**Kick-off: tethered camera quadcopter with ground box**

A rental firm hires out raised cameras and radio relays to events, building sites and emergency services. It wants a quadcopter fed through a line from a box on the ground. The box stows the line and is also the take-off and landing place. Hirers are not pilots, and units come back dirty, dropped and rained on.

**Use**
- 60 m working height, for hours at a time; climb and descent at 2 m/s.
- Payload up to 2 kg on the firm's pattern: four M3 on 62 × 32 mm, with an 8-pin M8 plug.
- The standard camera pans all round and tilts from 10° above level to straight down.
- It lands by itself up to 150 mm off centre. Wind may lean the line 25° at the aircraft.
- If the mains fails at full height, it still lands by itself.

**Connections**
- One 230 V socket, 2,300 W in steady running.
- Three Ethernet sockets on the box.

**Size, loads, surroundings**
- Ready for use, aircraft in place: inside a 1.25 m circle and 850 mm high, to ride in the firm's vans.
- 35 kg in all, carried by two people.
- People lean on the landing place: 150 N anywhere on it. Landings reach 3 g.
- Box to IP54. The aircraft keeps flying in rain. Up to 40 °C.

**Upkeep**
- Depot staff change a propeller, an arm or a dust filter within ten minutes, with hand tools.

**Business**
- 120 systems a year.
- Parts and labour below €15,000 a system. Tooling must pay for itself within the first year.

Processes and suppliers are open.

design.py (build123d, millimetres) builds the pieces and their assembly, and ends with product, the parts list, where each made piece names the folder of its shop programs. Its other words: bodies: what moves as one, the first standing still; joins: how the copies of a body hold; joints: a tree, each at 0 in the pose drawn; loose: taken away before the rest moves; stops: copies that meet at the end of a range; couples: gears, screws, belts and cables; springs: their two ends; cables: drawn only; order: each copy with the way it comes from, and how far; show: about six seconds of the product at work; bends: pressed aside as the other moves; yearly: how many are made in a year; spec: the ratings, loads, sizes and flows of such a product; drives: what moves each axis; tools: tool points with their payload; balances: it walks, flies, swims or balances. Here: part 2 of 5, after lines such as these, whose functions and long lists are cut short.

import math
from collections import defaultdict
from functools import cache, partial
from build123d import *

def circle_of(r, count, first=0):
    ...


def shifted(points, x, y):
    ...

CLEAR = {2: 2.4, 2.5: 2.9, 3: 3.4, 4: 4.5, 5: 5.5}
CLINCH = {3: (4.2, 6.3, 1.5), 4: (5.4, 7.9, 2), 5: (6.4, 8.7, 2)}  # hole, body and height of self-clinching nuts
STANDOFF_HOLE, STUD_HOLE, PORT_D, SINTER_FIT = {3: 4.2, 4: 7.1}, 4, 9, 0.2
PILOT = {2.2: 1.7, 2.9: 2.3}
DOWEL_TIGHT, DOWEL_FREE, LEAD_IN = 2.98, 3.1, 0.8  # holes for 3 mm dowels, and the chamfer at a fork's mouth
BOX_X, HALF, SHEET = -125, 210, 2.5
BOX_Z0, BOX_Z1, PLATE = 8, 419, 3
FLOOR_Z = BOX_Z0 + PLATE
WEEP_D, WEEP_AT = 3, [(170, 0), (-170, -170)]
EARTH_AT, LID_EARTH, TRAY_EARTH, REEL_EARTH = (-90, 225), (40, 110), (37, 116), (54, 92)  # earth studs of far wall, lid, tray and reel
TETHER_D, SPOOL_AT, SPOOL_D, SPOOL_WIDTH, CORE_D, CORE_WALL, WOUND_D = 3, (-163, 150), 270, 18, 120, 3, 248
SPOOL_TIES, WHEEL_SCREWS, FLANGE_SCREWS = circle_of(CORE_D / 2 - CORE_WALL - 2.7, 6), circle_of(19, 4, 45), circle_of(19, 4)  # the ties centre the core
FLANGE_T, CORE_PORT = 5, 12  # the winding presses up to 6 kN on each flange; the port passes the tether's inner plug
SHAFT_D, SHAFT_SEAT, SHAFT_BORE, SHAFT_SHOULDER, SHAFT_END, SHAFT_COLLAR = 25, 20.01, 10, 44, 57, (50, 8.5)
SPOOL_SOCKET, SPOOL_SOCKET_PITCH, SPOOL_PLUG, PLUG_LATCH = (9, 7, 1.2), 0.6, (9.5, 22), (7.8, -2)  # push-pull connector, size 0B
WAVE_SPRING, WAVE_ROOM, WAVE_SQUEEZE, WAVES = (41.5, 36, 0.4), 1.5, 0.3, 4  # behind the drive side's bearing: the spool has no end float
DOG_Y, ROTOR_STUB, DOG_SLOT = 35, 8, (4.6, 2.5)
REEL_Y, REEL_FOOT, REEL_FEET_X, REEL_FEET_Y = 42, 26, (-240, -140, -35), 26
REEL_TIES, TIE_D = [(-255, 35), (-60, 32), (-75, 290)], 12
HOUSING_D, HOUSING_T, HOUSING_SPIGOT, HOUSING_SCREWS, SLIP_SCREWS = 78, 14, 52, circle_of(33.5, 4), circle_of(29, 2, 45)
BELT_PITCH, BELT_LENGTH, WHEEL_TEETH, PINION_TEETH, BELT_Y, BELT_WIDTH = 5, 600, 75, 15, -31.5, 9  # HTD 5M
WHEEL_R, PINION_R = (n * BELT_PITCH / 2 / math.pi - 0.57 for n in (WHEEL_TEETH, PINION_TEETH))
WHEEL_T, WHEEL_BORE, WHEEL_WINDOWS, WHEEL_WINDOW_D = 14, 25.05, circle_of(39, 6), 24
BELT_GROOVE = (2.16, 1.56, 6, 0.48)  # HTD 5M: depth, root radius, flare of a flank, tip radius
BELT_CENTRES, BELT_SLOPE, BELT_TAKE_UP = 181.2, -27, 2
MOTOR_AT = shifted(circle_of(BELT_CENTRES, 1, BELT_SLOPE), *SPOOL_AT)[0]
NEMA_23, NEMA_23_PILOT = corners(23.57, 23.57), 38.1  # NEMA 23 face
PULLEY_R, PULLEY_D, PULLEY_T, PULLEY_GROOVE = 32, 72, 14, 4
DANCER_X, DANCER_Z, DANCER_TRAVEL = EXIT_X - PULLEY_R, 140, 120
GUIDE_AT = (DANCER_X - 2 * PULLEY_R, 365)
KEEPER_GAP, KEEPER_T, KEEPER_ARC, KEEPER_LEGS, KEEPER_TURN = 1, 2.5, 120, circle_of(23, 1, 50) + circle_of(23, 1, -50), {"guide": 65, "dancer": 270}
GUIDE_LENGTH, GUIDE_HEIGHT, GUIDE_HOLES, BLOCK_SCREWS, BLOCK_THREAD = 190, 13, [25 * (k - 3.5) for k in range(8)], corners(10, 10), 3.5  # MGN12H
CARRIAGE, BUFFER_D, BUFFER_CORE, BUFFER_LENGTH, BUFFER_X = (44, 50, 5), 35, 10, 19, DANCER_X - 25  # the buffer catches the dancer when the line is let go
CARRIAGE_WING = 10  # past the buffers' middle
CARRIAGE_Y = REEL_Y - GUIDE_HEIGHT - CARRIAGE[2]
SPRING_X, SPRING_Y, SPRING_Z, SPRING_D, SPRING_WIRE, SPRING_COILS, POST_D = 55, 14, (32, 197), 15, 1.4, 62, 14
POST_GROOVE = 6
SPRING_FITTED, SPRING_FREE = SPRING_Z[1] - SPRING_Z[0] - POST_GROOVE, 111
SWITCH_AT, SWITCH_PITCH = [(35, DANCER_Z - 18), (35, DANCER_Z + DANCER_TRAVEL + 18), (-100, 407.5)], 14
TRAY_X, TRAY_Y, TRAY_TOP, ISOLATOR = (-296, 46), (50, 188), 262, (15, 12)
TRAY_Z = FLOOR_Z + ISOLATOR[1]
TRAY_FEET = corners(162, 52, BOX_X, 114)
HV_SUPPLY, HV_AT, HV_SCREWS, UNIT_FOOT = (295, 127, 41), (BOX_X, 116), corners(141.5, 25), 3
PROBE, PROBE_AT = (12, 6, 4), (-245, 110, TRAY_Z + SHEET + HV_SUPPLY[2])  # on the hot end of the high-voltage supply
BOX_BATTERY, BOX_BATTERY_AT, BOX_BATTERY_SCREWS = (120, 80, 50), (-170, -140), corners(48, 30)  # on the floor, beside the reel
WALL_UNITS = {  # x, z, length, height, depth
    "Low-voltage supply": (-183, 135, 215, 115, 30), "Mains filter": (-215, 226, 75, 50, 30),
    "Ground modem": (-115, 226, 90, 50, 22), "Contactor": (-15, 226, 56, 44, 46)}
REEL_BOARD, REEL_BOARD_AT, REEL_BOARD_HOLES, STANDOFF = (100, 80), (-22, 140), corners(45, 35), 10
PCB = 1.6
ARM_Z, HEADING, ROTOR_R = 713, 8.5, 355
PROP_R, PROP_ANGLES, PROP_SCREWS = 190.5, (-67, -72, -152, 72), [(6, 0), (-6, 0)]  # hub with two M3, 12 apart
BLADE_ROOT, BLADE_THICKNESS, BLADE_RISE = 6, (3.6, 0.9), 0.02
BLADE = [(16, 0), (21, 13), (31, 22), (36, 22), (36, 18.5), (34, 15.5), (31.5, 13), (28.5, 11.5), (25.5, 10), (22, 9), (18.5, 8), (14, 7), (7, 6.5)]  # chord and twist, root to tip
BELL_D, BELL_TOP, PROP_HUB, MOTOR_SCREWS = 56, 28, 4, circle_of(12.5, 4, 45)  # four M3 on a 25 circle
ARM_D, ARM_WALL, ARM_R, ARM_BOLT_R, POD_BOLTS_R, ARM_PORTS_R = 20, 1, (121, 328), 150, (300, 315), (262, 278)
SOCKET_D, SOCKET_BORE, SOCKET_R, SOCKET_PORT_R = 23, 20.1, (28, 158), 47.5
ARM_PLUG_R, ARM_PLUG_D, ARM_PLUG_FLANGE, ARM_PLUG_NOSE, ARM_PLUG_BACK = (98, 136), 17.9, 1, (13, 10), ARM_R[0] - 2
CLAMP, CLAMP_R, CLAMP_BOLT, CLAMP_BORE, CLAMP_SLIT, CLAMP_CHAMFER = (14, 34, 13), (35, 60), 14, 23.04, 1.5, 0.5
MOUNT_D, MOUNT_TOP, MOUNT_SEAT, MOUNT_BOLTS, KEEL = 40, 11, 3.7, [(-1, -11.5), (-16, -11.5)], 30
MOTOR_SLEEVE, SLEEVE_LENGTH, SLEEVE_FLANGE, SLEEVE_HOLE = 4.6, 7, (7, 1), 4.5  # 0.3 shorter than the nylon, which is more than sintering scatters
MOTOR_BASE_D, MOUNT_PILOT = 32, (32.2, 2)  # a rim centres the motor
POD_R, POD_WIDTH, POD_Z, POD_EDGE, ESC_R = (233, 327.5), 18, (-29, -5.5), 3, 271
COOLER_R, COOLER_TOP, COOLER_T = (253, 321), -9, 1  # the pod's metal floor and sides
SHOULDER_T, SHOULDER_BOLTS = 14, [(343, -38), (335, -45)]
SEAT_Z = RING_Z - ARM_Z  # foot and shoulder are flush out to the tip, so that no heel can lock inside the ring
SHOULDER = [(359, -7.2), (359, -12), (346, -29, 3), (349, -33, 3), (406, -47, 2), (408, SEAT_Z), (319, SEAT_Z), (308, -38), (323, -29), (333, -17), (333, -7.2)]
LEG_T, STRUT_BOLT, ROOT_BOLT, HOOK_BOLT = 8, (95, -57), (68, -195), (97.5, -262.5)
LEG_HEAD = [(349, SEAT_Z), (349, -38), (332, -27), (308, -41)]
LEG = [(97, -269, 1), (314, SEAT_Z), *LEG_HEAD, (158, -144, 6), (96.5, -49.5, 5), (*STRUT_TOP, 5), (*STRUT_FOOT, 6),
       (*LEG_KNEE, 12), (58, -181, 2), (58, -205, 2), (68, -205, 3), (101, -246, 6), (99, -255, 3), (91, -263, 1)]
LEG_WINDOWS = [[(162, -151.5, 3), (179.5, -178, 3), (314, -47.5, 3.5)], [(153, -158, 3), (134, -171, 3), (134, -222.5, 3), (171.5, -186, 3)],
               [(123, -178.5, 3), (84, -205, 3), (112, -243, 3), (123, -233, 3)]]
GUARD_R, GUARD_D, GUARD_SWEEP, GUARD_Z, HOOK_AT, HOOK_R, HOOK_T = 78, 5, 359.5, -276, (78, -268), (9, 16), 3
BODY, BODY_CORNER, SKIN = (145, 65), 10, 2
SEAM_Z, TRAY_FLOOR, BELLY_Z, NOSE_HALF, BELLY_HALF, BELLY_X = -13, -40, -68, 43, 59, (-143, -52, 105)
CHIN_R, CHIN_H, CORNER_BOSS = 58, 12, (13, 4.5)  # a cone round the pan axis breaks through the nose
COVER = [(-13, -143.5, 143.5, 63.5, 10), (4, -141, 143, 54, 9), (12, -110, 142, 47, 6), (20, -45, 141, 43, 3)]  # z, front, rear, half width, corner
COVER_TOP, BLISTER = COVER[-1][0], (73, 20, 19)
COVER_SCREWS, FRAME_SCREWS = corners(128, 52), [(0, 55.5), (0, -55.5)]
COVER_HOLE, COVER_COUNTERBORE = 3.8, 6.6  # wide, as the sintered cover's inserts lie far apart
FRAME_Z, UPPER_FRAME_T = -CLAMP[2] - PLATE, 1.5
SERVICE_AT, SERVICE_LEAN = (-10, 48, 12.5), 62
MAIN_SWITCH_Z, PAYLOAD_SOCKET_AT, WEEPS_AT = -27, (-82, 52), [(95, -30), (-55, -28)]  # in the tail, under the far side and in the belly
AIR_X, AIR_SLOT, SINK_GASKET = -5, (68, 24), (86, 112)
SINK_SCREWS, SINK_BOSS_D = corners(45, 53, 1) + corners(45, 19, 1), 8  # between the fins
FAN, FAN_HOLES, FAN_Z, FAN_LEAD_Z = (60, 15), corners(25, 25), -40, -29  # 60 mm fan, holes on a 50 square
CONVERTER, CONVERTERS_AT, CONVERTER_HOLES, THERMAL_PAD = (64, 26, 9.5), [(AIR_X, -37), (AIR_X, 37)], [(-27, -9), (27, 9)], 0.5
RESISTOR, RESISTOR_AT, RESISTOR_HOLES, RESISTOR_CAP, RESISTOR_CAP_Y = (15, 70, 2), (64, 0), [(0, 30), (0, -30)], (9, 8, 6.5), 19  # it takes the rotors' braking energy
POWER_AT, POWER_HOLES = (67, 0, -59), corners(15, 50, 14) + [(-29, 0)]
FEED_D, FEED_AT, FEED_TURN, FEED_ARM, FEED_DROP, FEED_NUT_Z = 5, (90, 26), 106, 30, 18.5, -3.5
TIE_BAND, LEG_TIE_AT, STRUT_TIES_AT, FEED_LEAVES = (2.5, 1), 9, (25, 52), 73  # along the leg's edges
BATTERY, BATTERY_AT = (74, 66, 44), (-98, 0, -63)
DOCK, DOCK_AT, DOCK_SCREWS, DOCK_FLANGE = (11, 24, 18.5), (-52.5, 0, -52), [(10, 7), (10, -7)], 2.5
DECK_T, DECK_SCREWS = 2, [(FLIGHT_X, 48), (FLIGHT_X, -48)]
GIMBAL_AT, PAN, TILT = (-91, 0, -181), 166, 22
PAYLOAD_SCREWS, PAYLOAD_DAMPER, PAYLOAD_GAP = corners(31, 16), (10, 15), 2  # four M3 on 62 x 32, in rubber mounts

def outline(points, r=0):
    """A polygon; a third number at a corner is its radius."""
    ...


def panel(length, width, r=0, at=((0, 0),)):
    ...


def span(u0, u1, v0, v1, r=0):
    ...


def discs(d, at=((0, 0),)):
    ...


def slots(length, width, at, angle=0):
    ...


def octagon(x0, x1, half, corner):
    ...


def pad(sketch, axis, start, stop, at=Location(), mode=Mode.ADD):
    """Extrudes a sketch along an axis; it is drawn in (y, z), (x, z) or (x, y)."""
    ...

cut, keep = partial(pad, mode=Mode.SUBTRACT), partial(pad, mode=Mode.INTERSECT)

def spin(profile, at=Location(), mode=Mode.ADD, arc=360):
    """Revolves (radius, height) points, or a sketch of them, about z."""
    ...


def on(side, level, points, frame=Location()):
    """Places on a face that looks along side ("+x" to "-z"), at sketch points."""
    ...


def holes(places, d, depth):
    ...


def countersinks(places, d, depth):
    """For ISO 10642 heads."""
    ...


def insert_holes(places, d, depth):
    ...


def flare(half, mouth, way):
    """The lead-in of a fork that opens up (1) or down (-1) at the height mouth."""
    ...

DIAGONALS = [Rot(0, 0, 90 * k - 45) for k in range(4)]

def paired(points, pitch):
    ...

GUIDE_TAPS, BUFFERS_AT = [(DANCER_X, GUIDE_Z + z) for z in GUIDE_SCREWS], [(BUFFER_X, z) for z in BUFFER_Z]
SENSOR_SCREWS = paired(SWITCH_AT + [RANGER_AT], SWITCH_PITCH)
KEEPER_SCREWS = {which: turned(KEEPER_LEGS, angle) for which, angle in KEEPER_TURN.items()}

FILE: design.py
def reel_plate(side):
    """In the station's x and z; its foot turns inward."""
    left, right, top = -270, 63 if side > 0 else 40, 397 if side > 0 else 310
    edge = [(left, FLOOR_Z), (right, FLOOR_Z)]
    edge += [(right, 315, 10), (-20, top, 10), (-85, top, 10), (-85, 419, 4), (-115, 419, 4), (-115, 330, 10)] if side > 0 else [(right, 105, 15), (-60, top, 10), (-90, top, 10)]
    edge += [(-210, 185, 20), (left, 55, 20)]
    inner, outer, toe = side * REEL_Y, side * (REEL_Y + PLATE), side * (REEL_Y + PLATE - REEL_FOOT - PLATE)
    with BuildPart() as part:
        pad(outline([(outer, 420), (outer, BOX_Z0 + PLATE, 2 * PLATE), (toe, FLOOR_Z), (toe, FLOOR_Z + PLATE), (inner, FLOOR_Z + PLATE, PLATE), (inner, 420)]), "x", left, right)
        keep(outline(edge), "y", toe, outer)
        through = partial(cut, axis="y", start=inner, stop=outer)
        through(discs(HOUSING_SPIGOT + 0.3, [SPOOL_AT]))  # with the housing off, the belt passes between this hole and the bearing
        through(discs(CLINCH[4][0], shifted(HOUSING_SCREWS, *SPOOL_AT)))
        through(discs(CLEAR[5], REEL_TIES))
        through(outline([(-230, 45), (-90, 45), (-115, 92), (-208, 92)], 10))
        if side > 0:
            through(outline([(-100, 115), (-35, 65), (-35, 260), (-125, 260), (-140, 215), (-100, 185)], 10))
            through(discs(CLEAR[5], [GUIDE_AT]))
            through(discs(CLEAR[3], SENSOR_SCREWS + shifted(KEEPER_SCREWS["guide"], *GUIDE_AT) + [(SPRING_X, SPRING_Z[0])]))
            through(discs(3, GUIDE_TAPS) + discs(CLINCH[4][0], BUFFERS_AT) + discs(STUD_HOLE, [REEL_EARTH]))
        else:
            through(slots(NEMA_23_PILOT + 0.4 + 2 * BELT_TAKE_UP, NEMA_23_PILOT + 0.4, [MOTOR_AT], BELT_SLOPE))
            through(slots(CLEAR[4] + 2 * BELT_TAKE_UP, CLEAR[4], shifted(NEMA_23, *MOTOR_AT), BELT_SLOPE))
            through(outline([(-100, 120), (0, 120), (-75, 265), (-135, 215), (-100, 185)], 10))
        cut(discs(CLINCH[5][0], [(x, side * REEL_FEET_Y) for x in REEL_FEET_X]), "z", FLOOR_Z, FLOOR_Z + PLATE)
    return part.part


def make_drive_plate():
    return reel_plate(-1)


def make_rail_plate():
    return reel_plate(1)


def chamfered(r, z0, z1, c=0.5):
    return [(r - c, z0), (r, z0 + c), (r, z1 - c), (r - c, z1)]


TIE_BAR, TIE_THREAD = chamfered(TIE_D / 2, -REEL_Y, REEL_Y), 12


def make_tie_bar():
    with BuildPart() as part:
        spin([(0, -REEL_Y), *TIE_BAR, (0, REEL_Y)])
        holes(on("+z", REEL_Y, [(0, 0)]) + on("-z", -REEL_Y, [(0, 0)]), 5, TIE_THREAD)
        holes(on("+z", REEL_Y, [(0, 0)]) + on("-z", -REEL_Y, [(0, 0)]), 4.2, TIE_THREAD + 3)
    return part.part


BEARINGS = {"6004": (20, 27, 42, 12), "608": (8, 12.5, 22, 7), "6800": (10, 12.9, 19, 5)}
HOUSING_SEAT = SHAFT_SHOULDER + BEARINGS["6004"][3] - REEL_Y - PLATE
HOUSING_OUT = [(HOUSING_SPIGOT / 2 - 0.5, -PLATE), (HOUSING_SPIGOT / 2, 0.5 - PLATE), (HOUSING_SPIGOT / 2, 0), *chamfered(HOUSING_D / 2, 0, HOUSING_T)]
HOUSING_IN = [(21.5, -PLATE), (21, 0.5 - PLATE), (21, HOUSING_SEAT), (18, HOUSING_SEAT), (18, HOUSING_T)]
SLIP_TAPS, SLIP_THREAD = on("+z", HOUSING_T, SLIP_SCREWS), 8


def make_bearing_housing():
    with BuildPart() as part:
        spin(HOUSING_OUT + HOUSING_IN[::-1])
        cut(discs(CLEAR[4], HOUSING_SCREWS), "z", 0, HOUSING_T)
        holes(SLIP_TAPS, 3, SLIP_THREAD)
        holes(SLIP_TAPS, 2.5, HOUSING_T)
    return part.part


def bearing_ring(size, outer):
    bore, shoulder, outside, width = BEARINGS[size]
    with BuildPart() as part:
        spin(span(shoulder / 2 + 0.1, outside / 2, 0, width) if outer else span(bore / 2, shoulder / 2, 0, width))
    return part.part


def shaft_end(shoulder):
    return [(SHAFT_D / 2, shoulder - 0.5), (SHAFT_D / 2 - 0.5, shoulder), (SHAFT_SEAT / 2, shoulder), (SHAFT_SEAT / 2, SHAFT_END - 0.8), (SHAFT_SEAT / 2 - 0.5, SHAFT_END)]


COLLAR_Z = (-SPOOL_WIDTH / 2 - FLANGE_T - SHAFT_COLLAR[1], -SPOOL_WIDTH / 2 - FLANGE_T)  # it stands between belt wheel and flange
DRIVE_SHOULDER = SHAFT_SHOULDER - WAVE_ROOM
SLIP_END, DRIVE_END = shaft_end(SHAFT_SHOULDER), [(r, -z) for r, z in shaft_end(DRIVE_SHOULDER)[::-1]]
SHAFT = DRIVE_END + [(SHAFT_D / 2, COLLAR_Z[0]), *chamfered(SHAFT_COLLAR[0] / 2, *COLLAR_Z), (SHAFT_D / 2, COLLAR_Z[1])] + SLIP_END
SHAFT_PORT, DOG = on("-y", -SHAFT_D / 2, [(0, 0), (0, DOG_Y)])
SHAFT_BORE_DEPTH = 63


def make_spool_shaft():
    with BuildPart() as part:
        spin([(0, -SHAFT_END), *SHAFT, (0, SHAFT_END)])
        holes(on("+z", SHAFT_END, [(0, 0)]), SHAFT_BORE, SHAFT_BORE_DEPTH)
        cut(discs(4, WHEEL_SCREWS + FLANGE_SCREWS), "z", *COLLAR_Z)
        holes([SHAFT_PORT], SPOOL_SOCKET[0], SHAFT_D / 2)
        holes([DOG], 4, SHAFT_D / 2)
    return part.part


def make_wave_spring():
    """It is drawn 0.3 higher than its room."""
    (outside, bore, thickness), steps = WAVE_SPRING, 8
    rise = WAVE_ROOM + WAVE_SQUEEZE - thickness
    with BuildPart() as wave:
        loft([Rot(0, 0, 360 / WAVES * k / steps) * (Plane.XZ * panel((outside - bore) / 2, thickness, at=[((outside + bore) / 4, WAVE_ROOM / 2 - rise / 2 * math.cos(2 * math.pi * k / steps))]))
              for k in range(steps + 1)])
    with BuildPart() as part:
        with PolarLocations(0, WAVES):
            add(wave.part)
    return part.part


def make_spool_socket():
    """z = 0 is the shaft's outside; its leads go to the slip ring."""
    d, length, rim = SPOOL_SOCKET
    with BuildPart() as part:
        spin([(0, -length), (d / 2, -length), (d / 2, 0), (d / 2 + 0.5, 0), (d / 2 + 0.5, rim), (0, rim)])
        cut(keyed(7.1), "z", rim - 6.2, rim)
        cut(discs(PLUG_LATCH[0] + 0.1), "z", rim + PLUG_LATCH[1] - 1.6, rim + PLUG_LATCH[1] + 0.05)
    return part.part


def make_spool_plug():
    """A finger reaches it through a window of the flange, once the line is paid out."""
    (d, length), (barb, latch) = SPOOL_PLUG, PLUG_LATCH
    with BuildPart() as part:
        spin([(0, 0), (d / 2, 0), (d / 2, length - 8), (3.5, length - 7), (2.5, length), (0, length)])
        pad(keyed(7), "z", -6, 0)
        spin([(0, latch - 1.5), (3.4, latch - 1.5), (barb / 2, latch - 0.4), (barb / 2, latch), (0, latch)])
        cut(discs(5.6), "z", -6, -0.5)
    return part.part


def make_spool_flange():
    with BuildPart() as part:
        pad(discs(SPOOL_D), "z", 0, FLANGE_T)
        cut(discs(SHAFT_D + 0.2) + discs(CLEAR[4], FLANGE_SCREWS) + discs(CLEAR[5], SPOOL_TIES), "z", 0, FLANGE_T)
        cut(discs(24, circle_of(39, 6, 30)), "z", 0, FLANGE_T)
    return part.part


def make_spool_core():
    with BuildPart() as part:
        pad(discs(CORE_D) - discs(CORE_D - 2 * CORE_WALL), "z", -SPOOL_WIDTH / 2, SPOOL_WIDTH / 2)
        holes(on("-y", -CORE_D / 2, [(0, 0)]), CORE_PORT, 2 * CORE_WALL)
    return part.part


def make_wound_tether():
    turns = SPOOL_WIDTH // TETHER_D
    with BuildPart() as part:
        crest = [(WOUND_D / 2 - k % 2, (k / 2 - turns / 2) * (SPOOL_WIDTH - 0.4) / turns) for k in range(2 * turns + 1)]
        spin([(CORE_D / 2, crest[0][1]), *crest, (CORE_D / 2, crest[-1][1])])
        holes(on("-y", -CORE_D / 2 - 1, [(0, 0)]), CORE_PORT + 1, 3)
    return part.part


def toothed(r, teeth):
    depth, root, flare_angle, tip = BELT_GROOVE
    apex = r - depth + root - root / math.sin(math.radians(flare_angle))
    half = (r + 1 - apex) * math.tan(math.radians(flare_angle))
    groove = outline([(apex, 0, root), (r + 1, -half), (r + 1, half)])
    with BuildSketch() as sketch:
        Circle(r)
        with PolarLocations(0, teeth):
            add(groove, mode=Mode.SUBTRACT)
        fillet([v for edge in sketch.edges().filter_by(GeomType.LINE) for v in edge.vertices() if Vector(v).length > r - 0.01], tip)
    return sketch.sketch


def make_belt_wheel():
    with BuildPart() as part:
        pad(toothed(WHEEL_R, WHEEL_TEETH), "z", 0, WHEEL_T)
        cut(discs(WHEEL_BORE) + discs(CLEAR[4], WHEEL_SCREWS) + discs(WHEEL_WINDOW_D, WHEEL_WINDOWS), "z", 0, WHEEL_T)
    return part.part


def make_belt_pinion():
    with BuildPart() as part:
        pad(toothed(PINION_R, PINION_TEETH), "z", -5.5, 5.5)
        for s in (1, -1):
            pad(discs(28), "z", s * 5.5, s * 6.5)
        pad(discs(18), "z", 6.5, 14)
        cut(discs(8), "z", -7, 14)
        holes(on("-y", -9, [(0, 10.3)]), 4, 9)
    return part.part


def make_belt():
    """Only its back is drawn"""
    def loop(more):
        slope = math.acos((WHEEL_R - PINION_R) / BELT_CENTRES)
        c, s, big, small = math.cos(slope), math.sin(slope), WHEEL_R + more, PINION_R + more
        flanks = [(big * c, big * s), (big * c, -big * s), (BELT_CENTRES + small * c, -small * s), (BELT_CENTRES + small * c, small * s)]
        with BuildSketch() as sketch:
            with BuildLine():
                ThreePointArc(flanks[0], (-big, 0), flanks[1])
                Line(flanks[1], flanks[2])
                ThreePointArc(flanks[2], (BELT_CENTRES + small, 0), flanks[3])
                Line(flanks[3], flanks[0])
            make_face()
        return sketch.sketch

    with BuildPart() as part:
        pad(loop(1.8) - loop(0), "z", -BELT_WIDTH / 2, BELT_WIDTH / 2)
    return part.part


def make_reel_motor():
    with BuildPart() as part:
        pad(panel(57, 57, 5), "z", -10, 0)
        pad(octagon(-28.5, 28.5, 28.5, 7), "z", -85, -10)
        pad(panel(57, 57, 5), "z", -120, -85)
        pad(discs(NEMA_23_PILOT), "z", 0, 1.6)
        cut(discs(8.2), "z", -30, 1.6)
        holes(on("+z", 0, NEMA_23), 4, 9)
    return part.part


def make_reel_motor_shaft():
    with BuildPart() as part:
        pad(discs(8), "z", -29.9, 27)
        cut(span(-4, 4, -4, -3.5), "z", 8, 27)
    return part.part


def make_slip_ring():
    with BuildPart() as part:
        pad(slots(70, 30, [(0, 0)], 45), "z", 0, 2.5)
        pad(discs(25), "z", 0, 42)
        cut(discs(ROTOR_STUB + 0.1), "z", 0, 2.5)
        cut(discs(SHAFT_BORE + 0.1), "z", 2.5, 30)
        cut(discs(CLEAR[3], SLIP_SCREWS), "z", 0, 2.5)
    return part.part


def make_slip_ring_rotor():
    """Its stub is 1 mm clear of the shaft's bore, and a screw's tip drives it by a loose slot: it takes torque and nothing else."""
    width, depth = DOG_SLOT
    with BuildPart() as part:
        pad(discs(SHAFT_BORE - 0.1), "z", 2.6, 29.9)
        pad(discs(ROTOR_STUB), "z", -32, 2.6)
        cut(span(-width / 2, width / 2, -ROTOR_STUB, depth - ROTOR_STUB / 2), "z", -32, -19)
    return part.part


PULLEY_ROOT = PULLEY_R - TETHER_D / 2
PULLEY_SEAT, CIRCLIP_GROOVE = 21.92 / 2, (23, 1.1)  # 0.08 tight on the 608; DIN 472 groove
PULLEY_IN = [(11.3, PULLEY_T / 2), (PULLEY_SEAT, PULLEY_T / 2 - 0.6), (PULLEY_SEAT, -3.5), (9.5, -3.5), (9.5, -PULLEY_T / 2)]
PULLEY_OUT = chamfered(PULLEY_D / 2, -PULLEY_T / 2, PULLEY_T / 2)


def make_pulley():
    with BuildPart() as part:
        spin(PULLEY_OUT + PULLEY_IN)
        spin(slots(20, PULLEY_GROOVE, [(PULLEY_ROOT + 10, 0)]), mode=Mode.SUBTRACT)
        cut(discs(CIRCLIP_GROOVE[0]), "z", 3.5, 3.5 + CIRCLIP_GROOVE[1])
    return part.part


def make_circlip():
    with BuildPart() as part:
        pad(discs(CIRCLIP_GROOVE[0]) - discs(19.2, [(0.6, 0)]), "z", 0, 1)
        pad(discs(4, circle_of(9.3, 1, 28) + circle_of(9.3, 1, -28)), "z", 0, 1)
        cut(span(0, 12, -2.8, 2.8) + discs(2, circle_of(9.3, 1, 31) + circle_of(9.3, 1, -31)), "z", 0, 1)
    return part.part


AXLE_THREAD, AXLE_SEAT, AXLE_END, AXLE_END_THREAD = 10, 8.004 / 2, 3.4, 8  # k5


def axle_profile(length):
    """z = 0 is the pulley's middle; the end stops 0.1 short of the bearing's face, so that screw and washer clamp the inner ring."""
    return [(5.5, -length), (6, 0.5 - length), (6, -3.5), (AXLE_SEAT, -3.5), (AXLE_SEAT, AXLE_END - 0.5), (3.5, AXLE_END)]


def axle(length):
    with BuildPart() as part:
        spin([(0, -length), *axle_profile(length), (0, AXLE_END)])
        for end, depth in ((on("-z", -length, [(0, 0)]), AXLE_THREAD), (on("+z", AXLE_END, [(0, 0)]), AXLE_END_THREAD)):
            holes(end, 5, depth)
            holes(end, 4.2, depth + 3)
    return part.part


def make_guide_axle():
    return axle(REEL_Y)


def make_dancer_axle():
    return axle(CARRIAGE_Y)


def keeper(length):
    """A shoe round the rim, closer than the line is thick, so that a slack line stays in the groove. z = 0 is the pulley's middle."""
    r, back = PULLEY_D / 2 + KEEPER_GAP, -PULLEY_T / 2 - KEEPER_GAP
    with BuildPart() as part:
        spin([(18, back - KEEPER_T), (r + KEEPER_T, back - KEEPER_T, 2), (r + KEEPER_T, PULLEY_T / 2), (r + LEAD_IN, PULLEY_T / 2), (r, PULLEY_T / 2 - LEAD_IN), (r, back), (18, back)],
             Rot(0, 0, -KEEPER_ARC / 2), arc=KEEPER_ARC)
        pad(discs(8.5, KEEPER_LEGS), "z", -length, back)
        insert_holes(on("-z", -length, KEEPER_LEGS), 3, 7)
    return part.part


def make_guide_keeper():
    return keeper(REEL_Y)


def make_dancer_keeper():
    return keeper(CARRIAGE_Y)


POST_THREAD = 6


def post_profile(length):
    """z = 0 is the groove for the spring's hook."""
    r, groove = POST_D / 2, POST_GROOVE / 2
    return [(r - 0.5, -length), (r, 0.5 - length), (r, -7.6), (groove, -7.6), (groove, 7.6), (r, 7.6), (r, 9.5), (r - 0.5, 10)]


def spring_post(length):
    with BuildPart() as part:
        spin([(0, -length), *post_profile(length), (0, 10)])
        holes(on("-z", -length, [(0, 0)]), 3, POST_THREAD)
        holes(on("-z", -length, [(0, 0)]), 2.5, POST_THREAD + 2)
    return part.part


def make_anchor_post():
    return spring_post(REEL_Y - SPRING_Y)


def make_carriage_post():
    return spring_post(CARRIAGE_Y - SPRING_Y)


def make_dancer_spring():
    with BuildPart() as part:
        spin(span(SPRING_D / 2 - SPRING_WIRE, SPRING_D / 2, 0, SPRING_FITTED))
    return part.part


CARRIAGE_POST = (SPRING_X - DANCER_X, SPRING_Z[1] - DANCER_Z)


def make_carriage():
    """z = 0 is the pulley's side."""
    a, b, (x, y), left = CARRIAGE[0] / 2, CARRIAGE[1] / 2, CARRIAGE_POST, BUFFER_X - DANCER_X - CARRIAGE_WING
    with BuildPart() as part:
        pad(outline([(left, -b, 2), (a + 8, -b, 4), (x + 7, y + 7, 6), (x - 7, y + 7, 5), (a - 8, b, 6), (left, b, 2)]), "z", -CARRIAGE[2], 0)
        cut(discs(CLEAR[3], BLOCK_SCREWS + [CARRIAGE_POST]), "z", -CARRIAGE[2], 0)
        countersinks(on("-z", -CARRIAGE[2], [(0, 0)]), 5, CARRIAGE[2])
        countersinks(on("-z", -CARRIAGE[2], KEEPER_SCREWS["dancer"]), 3, CARRIAGE[2])
    return part.part


def make_guide_rail():
    with BuildPart() as part:
        pad(outline([(6, 0), (6, 4), (5, 5), (6, 6), (6, 8), (-6, 8), (-6, 6), (-5, 5), (-6, 4), (-6, 0)]), "y", -GUIDE_LENGTH / 2, GUIDE_LENGTH / 2)
        cut(discs(3.5, [(0, y) for y in GUIDE_HOLES]), "z", 0, 8)
        cut(discs(6, [(0, y) for y in GUIDE_HOLES]), "z", 3.5, 8)
    return part.part


def make_guide_block():
    with BuildPart() as part:
        pad(span(-13.5, 13.5, 3, GUIDE_HEIGHT), "y", -22.5, 22.5)
        cut(outline([(6.05, 0), (6.05, 4), (5.05, 5), (6.05, 6), (6.05, 8.05), (-6.05, 8.05), (-6.05, 6), (-5.05, 5), (-6.05, 4), (-6.05, 0)]), "y", -23, 23)
        holes(on("+z", GUIDE_HEIGHT, BLOCK_SCREWS), 3, BLOCK_THREAD)
    return part.part


def make_buffer():
    with BuildPart() as part:
        spin([(BUFFER_CORE / 2, 1), (BUFFER_D / 2, 1), (BUFFER_D / 2, BUFFER_LENGTH, 0.5), (BUFFER_CORE / 2, BUFFER_LENGTH)])
    return part.part


def make_buffer_core():
    with BuildPart() as part:
        spin(span(CLEAR[4] / 2, BUFFER_CORE / 2, 0, BUFFER_LENGTH))
    return part.part


SWITCH_TAPS = on("-z", 0, paired([(0, 0)], SWITCH_PITCH))
SWITCH_BODY, SWITCH_FACE = (10, 26, 11.5), 8


def inductive_switch(active_face):
    """A ring marks the one face that senses."""
    with BuildPart() as part:
        pad(panel(*SWITCH_BODY[:2], 1), "z", 0, SWITCH_BODY[2])
        cut(discs(SWITCH_FACE - 0.4) - discs(SWITCH_FACE - 1.4), "z", -0.3, 0, active_face)
        holes(SWITCH_TAPS, 3, 7)
    return part.part


def make_proximity_switch():
    """It looks at the back of the carriage."""
    return inductive_switch(Pos(0, 0, SWITCH_BODY[2]))


def make_lid_switch():
    """It looks up at the lid, 2 mm away."""
    return inductive_switch(on("+y", SWITCH_BODY[1] / 2, [(0, SWITCH_BODY[2] / 2)])[0])


def make_range_sensor():
    with BuildPart() as part:
        pad(panel(20, 28, 2), "z", 0, 21)
        holes(on("+y", 14, [(4, 15.5), (-4, 15.5)]), 5, 1)
        holes(SWITCH_TAPS, 3, 7)
    return part.part


# ---------------------------------------------------------------- supply tray
def unit_screws(name):
    length, height = WALL_UNITS[name][2:4]
    return [(length / 2 - 6, height / 2 - 6), (18 - length / 2, 6 - height / 2)]


UNIT_SCREWS = [p for name, size in WALL_UNITS.items() for p in shifted(unit_screws(name), *size[:2])]
TRAY_WALL = TRAY_Y[1] - SHEET


def make_supply_tray():
    with BuildPart() as part:
        pad(outline([(TRAY_Y[0], TRAY_Z), (TRAY_Y[1], TRAY_Z, 2 * SHEET), (TRAY_Y[1], TRAY_TOP), (TRAY_WALL, TRAY_TOP), (TRAY_WALL, TRAY_Z + SHEET, SHEET), (TRAY_Y[0], TRAY_Z + SHEET)]), "x", *TRAY_X)
        cut(discs(CLEAR[4], TRAY_FEET) + discs(CLINCH[4][0], shifted(HV_SCREWS, *HV_AT)) + panel(200, 60, 10, [HV_AT]) + discs(STUD_HOLE, [TRAY_EARTH]), "z", TRAY_Z, TRAY_Z + SHEET)
        cut(discs(CLINCH[4][0], UNIT_SCREWS) + discs(STANDOFF_HOLE[3], shifted(REEL_BOARD_HOLES, *REEL_BOARD_AT)), "y", TRAY_WALL, TRAY_Y[1])
    return part.part


def rubber_mount(d, height, thread):
    with BuildPart() as part:
        spin([(0, 0), (d / 2, 0), (d / 2, 1.5), (0.42 * d, height / 2), (d / 2, height - 1.5), (d / 2, height), (0, height)])
        holes(on("+z", height, [(0, 0)]) + on("-z", 0, [(0, 0)]), thread, height / 2 - 0.3)
    return part.part


def unit_case(length, width, height):
    """A bought case with vent slots and a terminal strip at one end."""
    pad(panel(length, width, 2), "z", 0, height)
    cut(span(-length / 2, 8 - length / 2, 6 - width / 2, width / 2 - 6), "z", 0.7 * height, height)
    cut(panel(length / 3, 2, at=[(length / 8, (k - 2) * width / 7) for k in range(5)]), "z", height - 0.8, height)


def footed_unit(length, width, height, screws):
    """It is screwed down from the front, through feet in its edge."""
    with BuildPart() as part:
        unit_case(length, width, height)
        cut(panel(12, 12, at=screws), "z", UNIT_FOOT, height)
        cut(discs(CLEAR[4], screws), "z", 0, UNIT_FOOT)
    return part.part


def make_high_voltage_supply():
    """Its own fan draws at the end that faces the box's fan, and blows out over the terminals."""
    length, _, height = HV_SUPPLY
    with BuildPart() as part:
        add(footed_unit(*HV_SUPPLY, HV_SCREWS))
        cut(discs(34, [(0, height / 2)]) - discs(14, [(0, height / 2)]), "x", length / 2 - 2, length / 2)
    return part.part


def make_heat_probe():
    with BuildPart() as part:
        pad(panel(*PROBE[:2], 1), "z", 0, PROBE[2])
    return part.part


def make_box_battery():
    with BuildPart() as part:
        unit_case(*BOX_BATTERY)
        holes(on("-z", 0, BOX_BATTERY_SCREWS), 4, 8)
    return part.part


def wall_unit(name):
    return footed_unit(*WALL_UNITS[name][2:], unit_screws(name))


def bare_board(shape, screws):
    with BuildPart() as part:
        pad(shape, "z", 0, PCB)
        cut(discs(3.2, screws), "z", 0, PCB)
    return part.part


def make_reel_board():
    return bare_board(panel(*REEL_BOARD), REEL_BOARD_HOLES)


# ---------------------------------------------------------------- rotors and arms
def make_motor_base():
    with BuildPart() as part:
        spin([(3.05, 0), (MOTOR_BASE_D / 2 - 0.5, 0), (MOTOR_BASE_D / 2, 0.5), (MOTOR_BASE_D / 2, 7), (7, 7), (7, 21), (3.05, 21)])
        holes(on("-z", 0, MOTOR_SCREWS), 3, 6)
    return part.part


def make_motor_winding():
    with BuildPart() as part:
        pad(discs(32) - discs(14), "z", 9, 20)
        for k in range(24):
            pad(span(-1.9, 1.9, 8.5, 21.5, 1.5), "x", 15, 24.4, Rot(0, 0, 15 * k))
    return part.part


def make_motor_bell():
    r = BELL_D / 2
    with BuildPart() as part:
        spin([(25.2, 8), (r, 8), (r, 21), (26, 22.6), (9, BELL_TOP), (2, BELL_TOP), (2, BELL_TOP + 5), (0, BELL_TOP + 5), (0, 1), (3, 1), (3, 21.1), (9, 21.1), (9, 25.5), (25.2, 21)])
        for k in range(6):
            cut(outline([(11, 3.5), (11, -3.5), (22.5, -10), (25, 0), (22.5, 10)]), "z", 21, BELL_TOP, Rot(0, 0, 60 * k))
        holes(on("+z", BELL_TOP, PROP_SCREWS), 3, 5.5)
    return part.part


def propeller(hand):
    """hand 1 turns anticlockwise, seen from above."""
    sections = []
    for k, (chord, twist) in enumerate(BLADE):
        share, (root, tip) = k / (len(BLADE) - 1), BLADE_THICKNESS
        reach, drop, sweep_back = share * (PROP_R - BLADE_ROOT), chord / 2 * math.sin(math.radians(twist)), 0.25 * (chord - BLADE[0][0])
        half = (root + share * (tip - root)) / 2
        with BuildSketch() as foil:
            with BuildLine():
                for side in (1, -1):
                    Bezier((-hand * chord / 2, 0), (0, side * 0.9 * half), (hand * chord / 2, side * 2 * half), (hand * chord / 2, 0))
            make_face()
        sections.append(Plane.YZ.offset(BLADE_ROOT + reach) * Pos(-hand * sweep_back, PROP_HUB / 2 + BLADE_RISE * reach - drop) * Rot(0, 0, hand * twist) * foil.sketch.face())
    with BuildPart() as blade:
        loft(sections)
    with BuildPart() as part:
        pad(discs(21), "z", 0, PROP_HUB)
        with PolarLocations(0, 2):
            add(blade.part)
        cut(discs(4.05) + discs(3.1, PROP_SCREWS), "z", -1, PROP_HUB + 1)
    return part.part


def make_propeller_washer():
    with BuildPart() as part:
        pad(discs(19), "z", 0, 2)
        cut(discs(4.2) + discs(3.2, PROP_SCREWS), "z", 0, 2)
    return part.part


ARM_BOLT_HOLE, ARM_LEAD_Y = 4.2, 5.5  # leads pass beside the cross bolts


def make_arm():
    with BuildPart() as part:
        pad(discs(ARM_D) - discs(ARM_D - 2 * ARM_WALL), "x", *ARM_R)
        cut(discs(ARM_BOLT_HOLE, [(ARM_BOLT_R, 0)]) + discs(3.2, [(r, 0) for r in POD_BOLTS_R]), "z", -ARM_D, ARM_D)
        cut(discs(PORT_D, [(r, 0) for r in ARM_PORTS_R]), "z", -ARM_D, 0)
    return part.part


SOCKET_OUT = chamfered(SOCKET_D / 2, *SOCKET_R)
SOCKET_STOP = 18
SOCKET_IN = [(SOCKET_BORE / 2 + 0.4, SOCKET_R[1]), (SOCKET_BORE / 2, SOCKET_R[1] - 0.6), (SOCKET_BORE / 2, ARM_PLUG_BACK), (SOCKET_STOP / 2, ARM_PLUG_BACK), (SOCKET_STOP / 2, SOCKET_R[0])]

def make_arm_socket():
    with BuildPart() as part:
        spin(SOCKET_OUT + SOCKET_IN, Rot(0, 90, 0))
        cut(discs(ARM_BOLT_HOLE, [(ARM_BOLT_R, 0)]), "z", -SOCKET_D, SOCKET_D)
        cut(discs(PORT_D, [(SOCKET_PORT_R, 0)]), "z", -SOCKET_D, 0)
        cut(discs(DOWEL_TIGHT, [(CLAMP_R[0], 0)]), "z", 0, SOCKET_D)  # a dowel through the inner clamp sets depth and roll
    return part.part


ARM_PLUG_FACE = ARM_PLUG_BACK + ARM_PLUG_FLANGE


def keyed(d):
    """A round nose with a flat."""
    return discs(d) - span(-d, d, 0.4 * d, d)


def make_arm_receptacle():
    """The arm plugs into it as it slides home"""
    d, length = ARM_PLUG_NOSE
    with BuildPart() as part:
        pad(discs(ARM_PLUG_D), "x", ARM_PLUG_R[0], ARM_PLUG_BACK)
        pad(discs(ARM_D - 0.2), "x", ARM_PLUG_BACK, ARM_PLUG_FACE)
        cut(keyed(d + 0.4), "x", ARM_PLUG_FACE - length - 0.5, ARM_PLUG_FACE)
    return part.part


def make_arm_plug():
    d, length = ARM_PLUG_NOSE
    with BuildPart() as part:
        pad(keyed(d), "x", ARM_PLUG_FACE - length, ARM_PLUG_FACE)
        chamfer(part.faces().sort_by(Axis.X)[0].edges(), LEAD_IN)
        pad(discs(ARM_D - 0.2), "x", ARM_PLUG_FACE, ARM_R[0])
        pad(discs(ARM_PLUG_D), "x", ARM_R[0], ARM_PLUG_R[1])
    return part.part


def cable_bush(hole):
    r = hole / 2
    with BuildPart() as part:
        spin([(r - 1, -1.2), (r + 0.8, -1.2), (r + 0.8, 0), (r, 0), (r, 3.8), (r - 1, 3.8)])
    return part.part


def make_knurled_nut():
    with BuildPart() as part:
        spin([(2, 0), (7, 0), (7, 4.5, 1.5), (2, 4.5)])
    return part.part


def make_arm_clamp():
    length, width, half = CLAMP
    with BuildPart() as part:
        pad(panel(width, 2 * half, 1), "x", -length / 2, length / 2)
        cut(discs(CLAMP_BORE), "x", -length, length)
        chamfer(part.edges().filter_by(lambda edge: edge.is_closed), CLAMP_CHAMFER)
        cut(span(0, width, -CLAMP_SLIT / 2, CLAMP_SLIT / 2), "x", -length, length)
        cut(discs(DOWEL_FREE), "z", 0, half)
        cut(discs(3.2, [(0, CLAMP_BOLT), (0, -CLAMP_BOLT)]), "z", -half, half)
    return part.part


def make_motor_mount():
    """Its origin is where the axes of motor and arm cross."""
    r, neck, plug, rim = MOUNT_D / 2, ARM_R[1] - ROTOR_R, ARM_D / 2 - ARM_WALL - SINTER_FIT, MOUNT_TOP + MOUNT_PILOT[1]
    with BuildPart() as part:
        spin([(0, -7), (r - 3, -7), (r, -2), (r, rim, 1.5), (0, rim)])
        pad(span(-12, 12, -11, MOUNT_TOP, 4), "x", neck, 0)
        cut(discs(MOUNT_PILOT[0]), "z", MOUNT_TOP, rim)
        pad(outline([(-24, -6), (-24, -14), (-20, -16), (4, -16), (14, -11), (16, -6)]), "y", -KEEL / 2, KEEL / 2)
        spin([(0, 0), (plug, 0), (plug, 35), (plug - 1, 36), (0, 36)], Pos(neck, 0, 0) * Rot(0, -90, 0))
        cut(span(-30, 4.2, -17, -7), "y", -SHOULDER_T / 2 - SINTER_FIT, SHOULDER_T / 2 + SINTER_FIT)
        cut(flare(SHOULDER_T / 2 + SINTER_FIT, -16, -1), "x", -30, 4.2)
        cut(discs(CLEAR[3], MOUNT_BOLTS), "y", -r, r)
        cut(discs(SLEEVE_HOLE, MOTOR_SCREWS), "z", 0, MOUNT_TOP)
        cut(discs(SLEEVE_FLANGE[0] + 2 * SINTER_FIT, MOTOR_SCREWS), "z", -17, MOUNT_SEAT)
        cut(discs(15), "z", -4, MOUNT_TOP)
        cut(discs(CLEAR[3], [(x - ROTOR_R, 0) for x in POD_BOLTS_R]), "z", -r, r)
        # way for the motor's lead
        cut(outline([(-65, -3), (-17, -3, 12), (-17, rim + 1), (-25, rim + 1), (-25, 3, 6), (-65, 3)]), "y", ARM_LEAD_Y - 2.5, ARM_LEAD_Y + 3.5)
    return part.part


def make_motor_sleeve():
    """It is knurled, and melted in until its end is flush with the motor's seat and its flange is bedded in the nylon"""
    d, thickness = SLEEVE_FLANGE
    with BuildPart() as part:
        spin([(1.6, -thickness), (d / 2, -thickness), (d / 2, 0), (MOTOR_SLEEVE / 2, 0), (MOTOR_SLEEVE / 2, SLEEVE_LENGTH), (1.6, SLEEVE_LENGTH)])
    return part.part


POD_BOSS_Z = -ARM_D / 2


def pod_section(side=0, floor=0):
    return span(side - POD_WIDTH / 2, POD_WIDTH / 2 - side, POD_Z[0] + floor, 10, POD_EDGE - floor)


ESC_Z, ESC_HEIGHT, POD_SCREWS = POD_Z[0] + COOLER_T, 6, [(r, 0) for r in POD_BOLTS_R]


def make_esc_pod():
    (r0, r1), (z0, z1), half, boss = POD_R, POD_Z, POD_WIDTH / 2, POD_BOLTS_R[0] - 4.5
    start, room = COOLER_R[0] - SINTER_FIT, half - COOLER_T - 1.6
    with BuildPart() as part:
        pad(outline([(r1, z1), (r1, z0 + 7), (r1 - 6, z0), (r0 + 18, z0, 4), (r0, -15, 2), (r0 + 10, z1)]), "y", -half, half)
        keep(pod_section(), "x", r0, r1)
        cut(span(-POD_WIDTH, POD_WIDTH, z0 - 1, COOLER_TOP + SINTER_FIT) - pod_section(COOLER_T + 0.1, COOLER_T), "x", start, COOLER_R[1] + SINTER_FIT)
        cut(outline([(r1 - 8, 0), (r1 - 8, POD_BOSS_Z), (boss, POD_BOSS_Z), (boss, z0 + 1.5), (r0 + 19, z0 + 1.5), (r0 + 4, -15), (r0 + 14, -8), (r0 + 14, 0)]), "y", -room, room)
        cut(span(start, boss, -half, half), "z", z0, ESC_Z + ESC_HEIGHT + 1)
        cut(discs(ARM_D), "x", r0, r1)
        insert_holes(on("+z", POD_BOSS_Z, POD_SCREWS), 3, 8)
        holes(on("-z", ESC_Z, POD_SCREWS), PILOT[2.2], 7)
    return part.part


COOLER_WEEP = (ESC_R + 22, 0)


def make_controller_cooler():
    """The speed controller is bonded to its floor, and its sides stand in the rotor's wash."""
    with BuildPart() as part:
        pad(pod_section() - pod_section(COOLER_T, COOLER_T), "x", *COOLER_R)
        cut(span(*COOLER_R, -POD_WIDTH, POD_WIDTH), "z", COOLER_TOP, 10)
        cut(discs(2.5, POD_SCREWS) + discs(WEEP_D, [COOLER_WEEP]), "z", POD_Z[0], ESC_Z)
    return part.part


def make_speed_controller():
    with BuildPart() as part:
        pad(span(-7, 7, 0, ESC_HEIGHT, 1.5), "x", -17, 19)
    return part.part


def make_leg_shoulder():
    with BuildPart() as part:
        pad(outline(SHOULDER), "y", -SHOULDER_T / 2, SHOULDER_T / 2)
        keep(outline([(300, 8), (355, 8), (410, 4), (410, -4), (355, -8), (300, -8)]), "z", -60, 0)
        cut(outline([(x + 0.2, z + 0.25) for x, z in LEG_HEAD[1:]] + [(300, -45), (300, -60), (LEG_HEAD[0][0] + 0.2, -60)]), "y", -LEG_T / 2 - SINTER_FIT, LEG_T / 2 + SINTER_FIT)
        cut(flare(LEG_T / 2 + SINTER_FIT, SEAT_Z, -1), "x", 300, LEG_HEAD[0][0] + 0.2)
        cut(discs(CLEAR[3], SHOULDER_BOLTS + shifted(MOUNT_BOLTS, ROTOR_R, 0)), "y", -SHOULDER_T, SHOULDER_T)
    return part.part


LEG_BOLTS = SHOULDER_BOLTS + [STRUT_BOLT, ROOT_BOLT, HOOK_BOLT]


def make_leg():
    with BuildPart() as part:
        pad(outline(LEG), "z", -LEG_T / 2, LEG_T / 2)
        for window in LEG_WINDOWS:
            cut(outline(window), "z", -LEG_T, LEG_T)
        cut(discs(3.2, LEG_BOLTS), "z", -LEG_T, LEG_T)
    return part.part


def on_edge(start, stop, along):
    """On an inner edge of the leg, in its arm's frame; y looks out of the edge and z along it."""
    way = (Vector(stop) - Vector(start)).normalized()
    at = Vector(start) + way * along
    return Plane((at.X, 0, at.Y), x_dir=(0, 1, 0), z_dir=(way.X, 0, way.Y)).location


def cable_tie(bar):
    """Round a bar of the leg and the feed cable on its edge"""
    (width, thickness), half = TIE_BAND, LEG_T / 2
    with BuildSketch() as loop:
        with BuildLine():
            Polyline((-FEED_D / 2, FEED_D / 2), (-half, 0), (-half, -bar), (half, -bar), (half, 0), (FEED_D / 2, FEED_D / 2))
            ThreePointArc((FEED_D / 2, FEED_D / 2), (0, FEED_D), (-FEED_D / 2, FEED_D / 2))
        make_face()
    band = offset(loop.sketch, thickness)
    with BuildPart() as part:
        pad(band, "z", -width / 2, width / 2)
        pad(span(-2.2, 2.2, -bar - 4, -bar, 0.5), "z", -2.2, 2.2)
        cut(loop.sketch, "z", -width, width)
    return part.part


def make_guard_hook():
    x, z = HOOK_AT
    with BuildPart() as part:
        pad(discs(2 * HOOK_R[1], [HOOK_AT]) - discs(2 * HOOK_R[0], [HOOK_AT]), "z", 0, HOOK_T)
        cut(outline([(x, z), (x + 30, z + 3), (x + 30, z - 30), (x + 15, z - 30)]), "z", 0, HOOK_T)
        pad(slots(19, 8, [(HOOK_BOLT[0] - 4.5, HOOK_BOLT[1] + 3)], -34), "z", 0, HOOK_T)
        cut(discs(3.2, [HOOK_BOLT]) + discs(GUARD_D + 0.2, [(GUARD_R - 0.2, GUARD_Z)]), "z", 0, HOOK_T)
    return part.part


def make_guard_ring():
    with BuildPart() as part:
        spin(discs(GUARD_D, [(GUARD_R, 0)]), arc=GUARD_SWEEP)
    return part.part


# ---------------------------------------------------------------- body
def body_plan(inset=0):
    return octagon(inset - BODY[0], BODY[0] - inset, BODY[1] - inset, BODY_CORNER - 0.6 * inset)


def belly_plan(inset=0):
    (x0, x1, x2), a, b = BELLY_X, NOSE_HALF - inset, BELLY_HALF - inset
    return outline([(x0 + inset, -a), (x1 + inset, -a), (x1 + inset, -b), (x2 - inset, -b), (x2 - inset, b), (x1 + inset, b), (x1 + inset, a), (x0 + inset, a)], 2)


SEAL_WIDTH, SEAL_T, SEAL_Z, SEAL_LIP = 5.5, 3, SEAM_Z - 2.2, 1
BELLY_IN, POST_SEAT = BELLY_Z + SKIN, FRAME_Z - 4
PAYLOAD_AT = shifted(PAYLOAD_SCREWS, *GIMBAL_AT[:2])
POWER_SCREWS = shifted(POWER_HOLES, *POWER_AT[:2])
DOCK_POSTS, RESISTOR_SCREWS = shifted(DOCK_SCREWS, *DOCK_AT[:2]), shifted(RESISTOR_HOLES, *RESISTOR_AT)
CONVERTER_SCREWS = [p for at in CONVERTERS_AT for p in shifted(CONVERTER_HOLES, *at)]
GASKET_GAP, SINK_IN, FAN_TOP, WELL_WALL, SINK_BOSSES = 2, BELLY_IN + 2, FAN_Z + FAN[1], 1.8, [p for p in SINK_SCREWS if p[0] < 0]  # 3 mm sponge is squeezed by a third
EAR_T = 8
EARS = [on("+y" if k % 2 else "-y", (-1) ** k * LEG_T / 2, [STRUT_BOLT], turn)[0] for k, turn in enumerate(DIAGONALS)]


def air_slot(wall=0):
    return panel(AIR_SLOT[0] + 2 * wall, AIR_SLOT[1] + 2 * wall, 4 + wall, [(AIR_X, 0)])


def fan_well(wall):
    return panel(FAN[0] + 2 * wall, FAN[0] + 2 * wall, 5 + wall)


def resistor_well(wall=0):
    return panel(RESISTOR[0] + 1 + 2 * wall, RESISTOR[1] + 2 + 2 * wall, 1 + wall, [RESISTOR_AT])


def sink_wells():
    return panel(CONVERTER[0] + 1, CONVERTER[1] + 1, 1, CONVERTERS_AT) + resistor_well()


def sink_gasket_plan(more=0):
    """Notched where the shell's bosses bear on the sink."""
    notch = SINK_BOSS_D + SINTER_FIT - more
    beside, ends = [(x - 4, y) for x, y in SINK_BOSSES[2:]], [(x - 4, y + math.copysign(4, y)) for x, y in SINK_BOSSES[:2]]
    tongue = span(AIR_X, RESISTOR_AT[0], -4 - more / 2, 4 + more / 2) + resistor_well(4 + more / 2)
    return panel(SINK_GASKET[0] + more, SINK_GASKET[1] + more, 3, [(AIR_X, 0)]) + tongue - panel(notch + 8, notch, 3, beside) - panel(notch + 8, notch + 8, 4, ends)


def chin():
    pan_x, nose = GIMBAL_AT[0], BELLY_X[0]
    with BuildPart() as form:
        spin([(0, 0), (CHIN_R, 0), (CHIN_R, 1), (pan_x - nose - 0.5, CHIN_H + 1), (0, CHIN_H + 1)], Pos(pan_x, 0, BELLY_Z) * Rot(0, 0, 90), arc=180)
        keep(span(pan_x - CHIN_R - 1, nose + 1, -NOSE_HALF, NOSE_HALF), "z", BELLY_Z, TRAY_FLOOR)
    return form.part


def make_lower_shell():
    (x, _, z), throat, blister = BATTERY_AT, panel(FAN[0] - 4, FAN[0] - 4, 24), chin()
    with BuildPart() as part:
        pad(body_plan(), "z", TRAY_FLOOR, SEAM_Z - 0.4)
        chamfer(part.edges().group_by(Axis.Z)[0], 2)
        pad(belly_plan(), "z", BELLY_Z, TRAY_FLOOR + 3)
        for k, turn in enumerate(DIAGONALS):  # ears for the legs' struts
            pad(outline([(76, TRAY_FLOOR + 1), (76, -56), (STRUT_BOLT[0] + 6, STRUT_BOLT[1] - 8, 5), (STRUT_BOLT[0] + 6, -48, 3), (86, TRAY_FLOOR + 1)]), "y", (-1) ** k * LEG_T / 2, (-1) ** k * (LEG_T / 2 + EAR_T), turn)
        insert_holes(EARS, 3, 5)
        pad(discs(CORNER_BOSS[0], COVER_SCREWS), "z", TRAY_FLOOR - CORNER_BOSS[1], TRAY_FLOOR + 1)
        add(blister)
        cut(body_plan(SKIN), "z", TRAY_FLOOR + SKIN, SEAL_Z - 2)
        cut(body_plan(SEAL_WIDTH), "z", SEAL_Z - 2, SEAL_Z)
        cut(body_plan(SEAL_LIP), "z", SEAL_Z, SEAM_Z)
        cut(belly_plan(SKIN), "z", BELLY_IN, TRAY_FLOOR + SKIN)
        cut(panel(18, 13, 2, [(0, -48)]) - slots(7, 2.5, [(-4, -47)], 90), "x", BELLY_X[0], BELLY_X[0] + 0.7)  # hatch in the nose, with its catch
        # posts, bosses, battery cradle and openings
        pad(discs(10, COVER_SCREWS) + discs(9, DECK_SCREWS) + panel(9, 15, 2, FRAME_SCREWS) & body_plan(1), "z", TRAY_FLOOR + 1, FRAME_Z)
        cut(discs(COVER_HOLE, COVER_SCREWS), "z", TRAY_FLOOR, FRAME_Z)
        cut(discs(COVER_COUNTERBORE, COVER_SCREWS), "z", TRAY_FLOOR - CORNER_BOSS[1], POST_SEAT)
        insert_holes(on("+z", FRAME_Z, FRAME_SCREWS + DECK_SCREWS), 3, 9)
        pad(discs(7, POWER_SCREWS), "z", BELLY_IN, POWER_AT[2])
        holes(on("+z", POWER_AT[2], POWER_SCREWS), PILOT[2.9], 6)
        pad(panel(BATTERY[0] + 5, BATTERY[1] + 5, 2, [(x, 0)]) - panel(BATTERY[0] + 1, BATTERY[1] + 1, 0, [(x, 0)]), "z", BELLY_IN, z + 12)
        pad(panel(BATTERY[0] + 2, 2, at=[(x, y) for y in (-28, -8, 8, 28)]), "z", BELLY_IN, z)
        cut(panel(10, 10, at=PAYLOAD_AT), "z", BELLY_IN, z + 12)
        pad(discs(6.5, DOCK_POSTS) + panel(16, 3, at=shifted(DOCK_POSTS, -8, 0)), "z", BELLY_IN, DOCK_AT[2])
        cut(discs(CLEAR[3], PAYLOAD_AT) + discs(12.3, [FEED_AT]) + discs(2, WEEPS_AT), "z", BELLY_Z, BELLY_IN)
        cut(discs(8.2, [PAYLOAD_SOCKET_AT]), "z", TRAY_FLOOR, TRAY_FLOOR + SKIN)
        holes(on("+x", BODY[0], [(0, MAIN_SWITCH_Z)]), 12.2, SKIN)
        # The fan's well and its duct are one with the floor, so the wet air meets no joint between the two gaskets
        pad(span(BELLY_X[1] + 1, 51, 1 - BELLY_HALF, BELLY_HALF - 1) + resistor_well(5.5), "z", BELLY_IN, SINK_IN)
        loft([Pos(0, 0, SINK_IN) * air_slot(2.5), Pos(0, 0, FAN_Z - 7) * fan_well(WELL_WALL)])
        pad(fan_well(WELL_WALL), "z", FAN_Z - 7, FAN_TOP)
        loft([Pos(0, 0, SINK_IN) * air_slot(), Pos(0, 0, FAN_Z - 7) * throat], mode=Mode.SUBTRACT)
        cut(throat, "z", FAN_Z - 7, FAN_Z)
        cut(fan_well(SINTER_FIT), "z", FAN_Z, FAN_TOP)
        holes(on("+z", FAN_Z, FAN_HOLES), PILOT[2.9], 7)
        holes(on("+z", DOCK_AT[2], DOCK_POSTS), PILOT[2.9], 8)
        holes(on("+x", FAN[0] / 2 + WELL_WALL, [(0, FAN_LEAD_Z)]), 4, WELL_WALL)
        cut(sink_gasket_plan(SINTER_FIT), "z", BELLY_Z, BELLY_Z + GASKET_GAP)
        cut(air_slot() + sink_wells() + discs(CLEAR[3], SINK_SCREWS), "z", BELLY_Z, SINK_IN)
    return part.part


def make_sink_gasket():
    """It parts the wet air slot from converters and braking resistor"""
    with BuildPart() as part:
        pad(sink_gasket_plan(), "z", -SEAL_T, 0)
        cut(air_slot() + sink_wells(), "z", -SEAL_T, 0)
    return part.part


def make_main_switch():
    """z = 0 is the wall's inside"""
    with BuildPart() as part:
        pad(panel(13, 13, 1), "z", -16, 0)
        spin([(0, 0), (6, 0), (6, 9), (2, 9), (2, 13), (3, 14), (3, 22, 1.5), (0, 22)])
    return part.part


def make_payload_socket():
    """z = 0 is the shell's outside"""
    with BuildPart() as part:
        spin([(0, -8), (4, -8), (4, 0), (6, 0), (6, 3), (4, 3), (4, 10), (0, 10)])
    return part.part


PAYLOAD_PLUG = 26


def make_payload_plug():
    with BuildPart() as part:
        spin([(4, 0), (5.5, 0), (5.5, 10), (4.5, 11), (4.5, 19), (3, PAYLOAD_PLUG), (0, PAYLOAD_PLUG), (0, 7.5), (4, 7.5)])
    return part.part


def make_shell_gasket():
    with BuildPart() as part:
        pad(body_plan(SEAL_LIP + 0.1) - body_plan(SEAL_WIDTH), "z", 0, SEAL_T)
    return part.part


@cache
def cover_form(inset):
    """The faceted cover with a blister over each arm, or the room inside it."""
    reach, half, height = (size - inset for size in BLISTER)
    rows = [(z - inset * (k > 0) * (0.5 if k == 1 else 1), x0 + inset, x1 - inset, w - inset, c) for k, (z, x0, x1, w, c) in enumerate(COVER)]
    with BuildPart() as form:
        loft([Pos(0, 0, z) * octagon(*plan) for z, *plan in rows], ruled=True)
        for turn in DIAGONALS:
            pad(outline([(-half, SEAM_Z), (half, SEAM_Z), (half, height - 2), (half - 2, height), (2 - half, height), (-half, height - 2)]), "x", 30, reach, turn)
        keep(octagon(*rows[0][1:]), "z", SEAM_Z, COVER_TOP)
    return form.part


SERVICE = Pos(SERVICE_AT) * Rot(-SERVICE_LEAN, 0, 0)
COVER_IN, INTAKE_D, CHIMNEY_D = COVER_TOP - SKIN, 36, 49
CHIMNEY_OUT, CHIMNEY_END = CHIMNEY_D + 3, FAN_TOP + 0.3
TOP_LEAD, ARM_SEAL_WALL, ARM_SEAL_SQUEEZE = (66, 0), 2, 0.4


def arm_opening(r):
    return slots(60, 2 * r, [(0, r - 30)], 90)


def arm_seal(hand):
    """It sits on the socket, and fills the cover's slot flush with the outside"""
    with BuildPart() as part:
        pad(arm_opening(SOCKET_D / 2 + ARM_SEAL_WALL) - discs(SOCKET_D - 0.2), "x", CLAMP_R[1] + CLAMP[0] / 2 + 1, 110)
        add(cover_form(0), rotation=(0, 0, 45 * hand), mode=Mode.INTERSECT)
    return part.part


def make_right_arm_seal():
    return arm_seal(1)


def make_left_arm_seal():
    return arm_seal(-1)
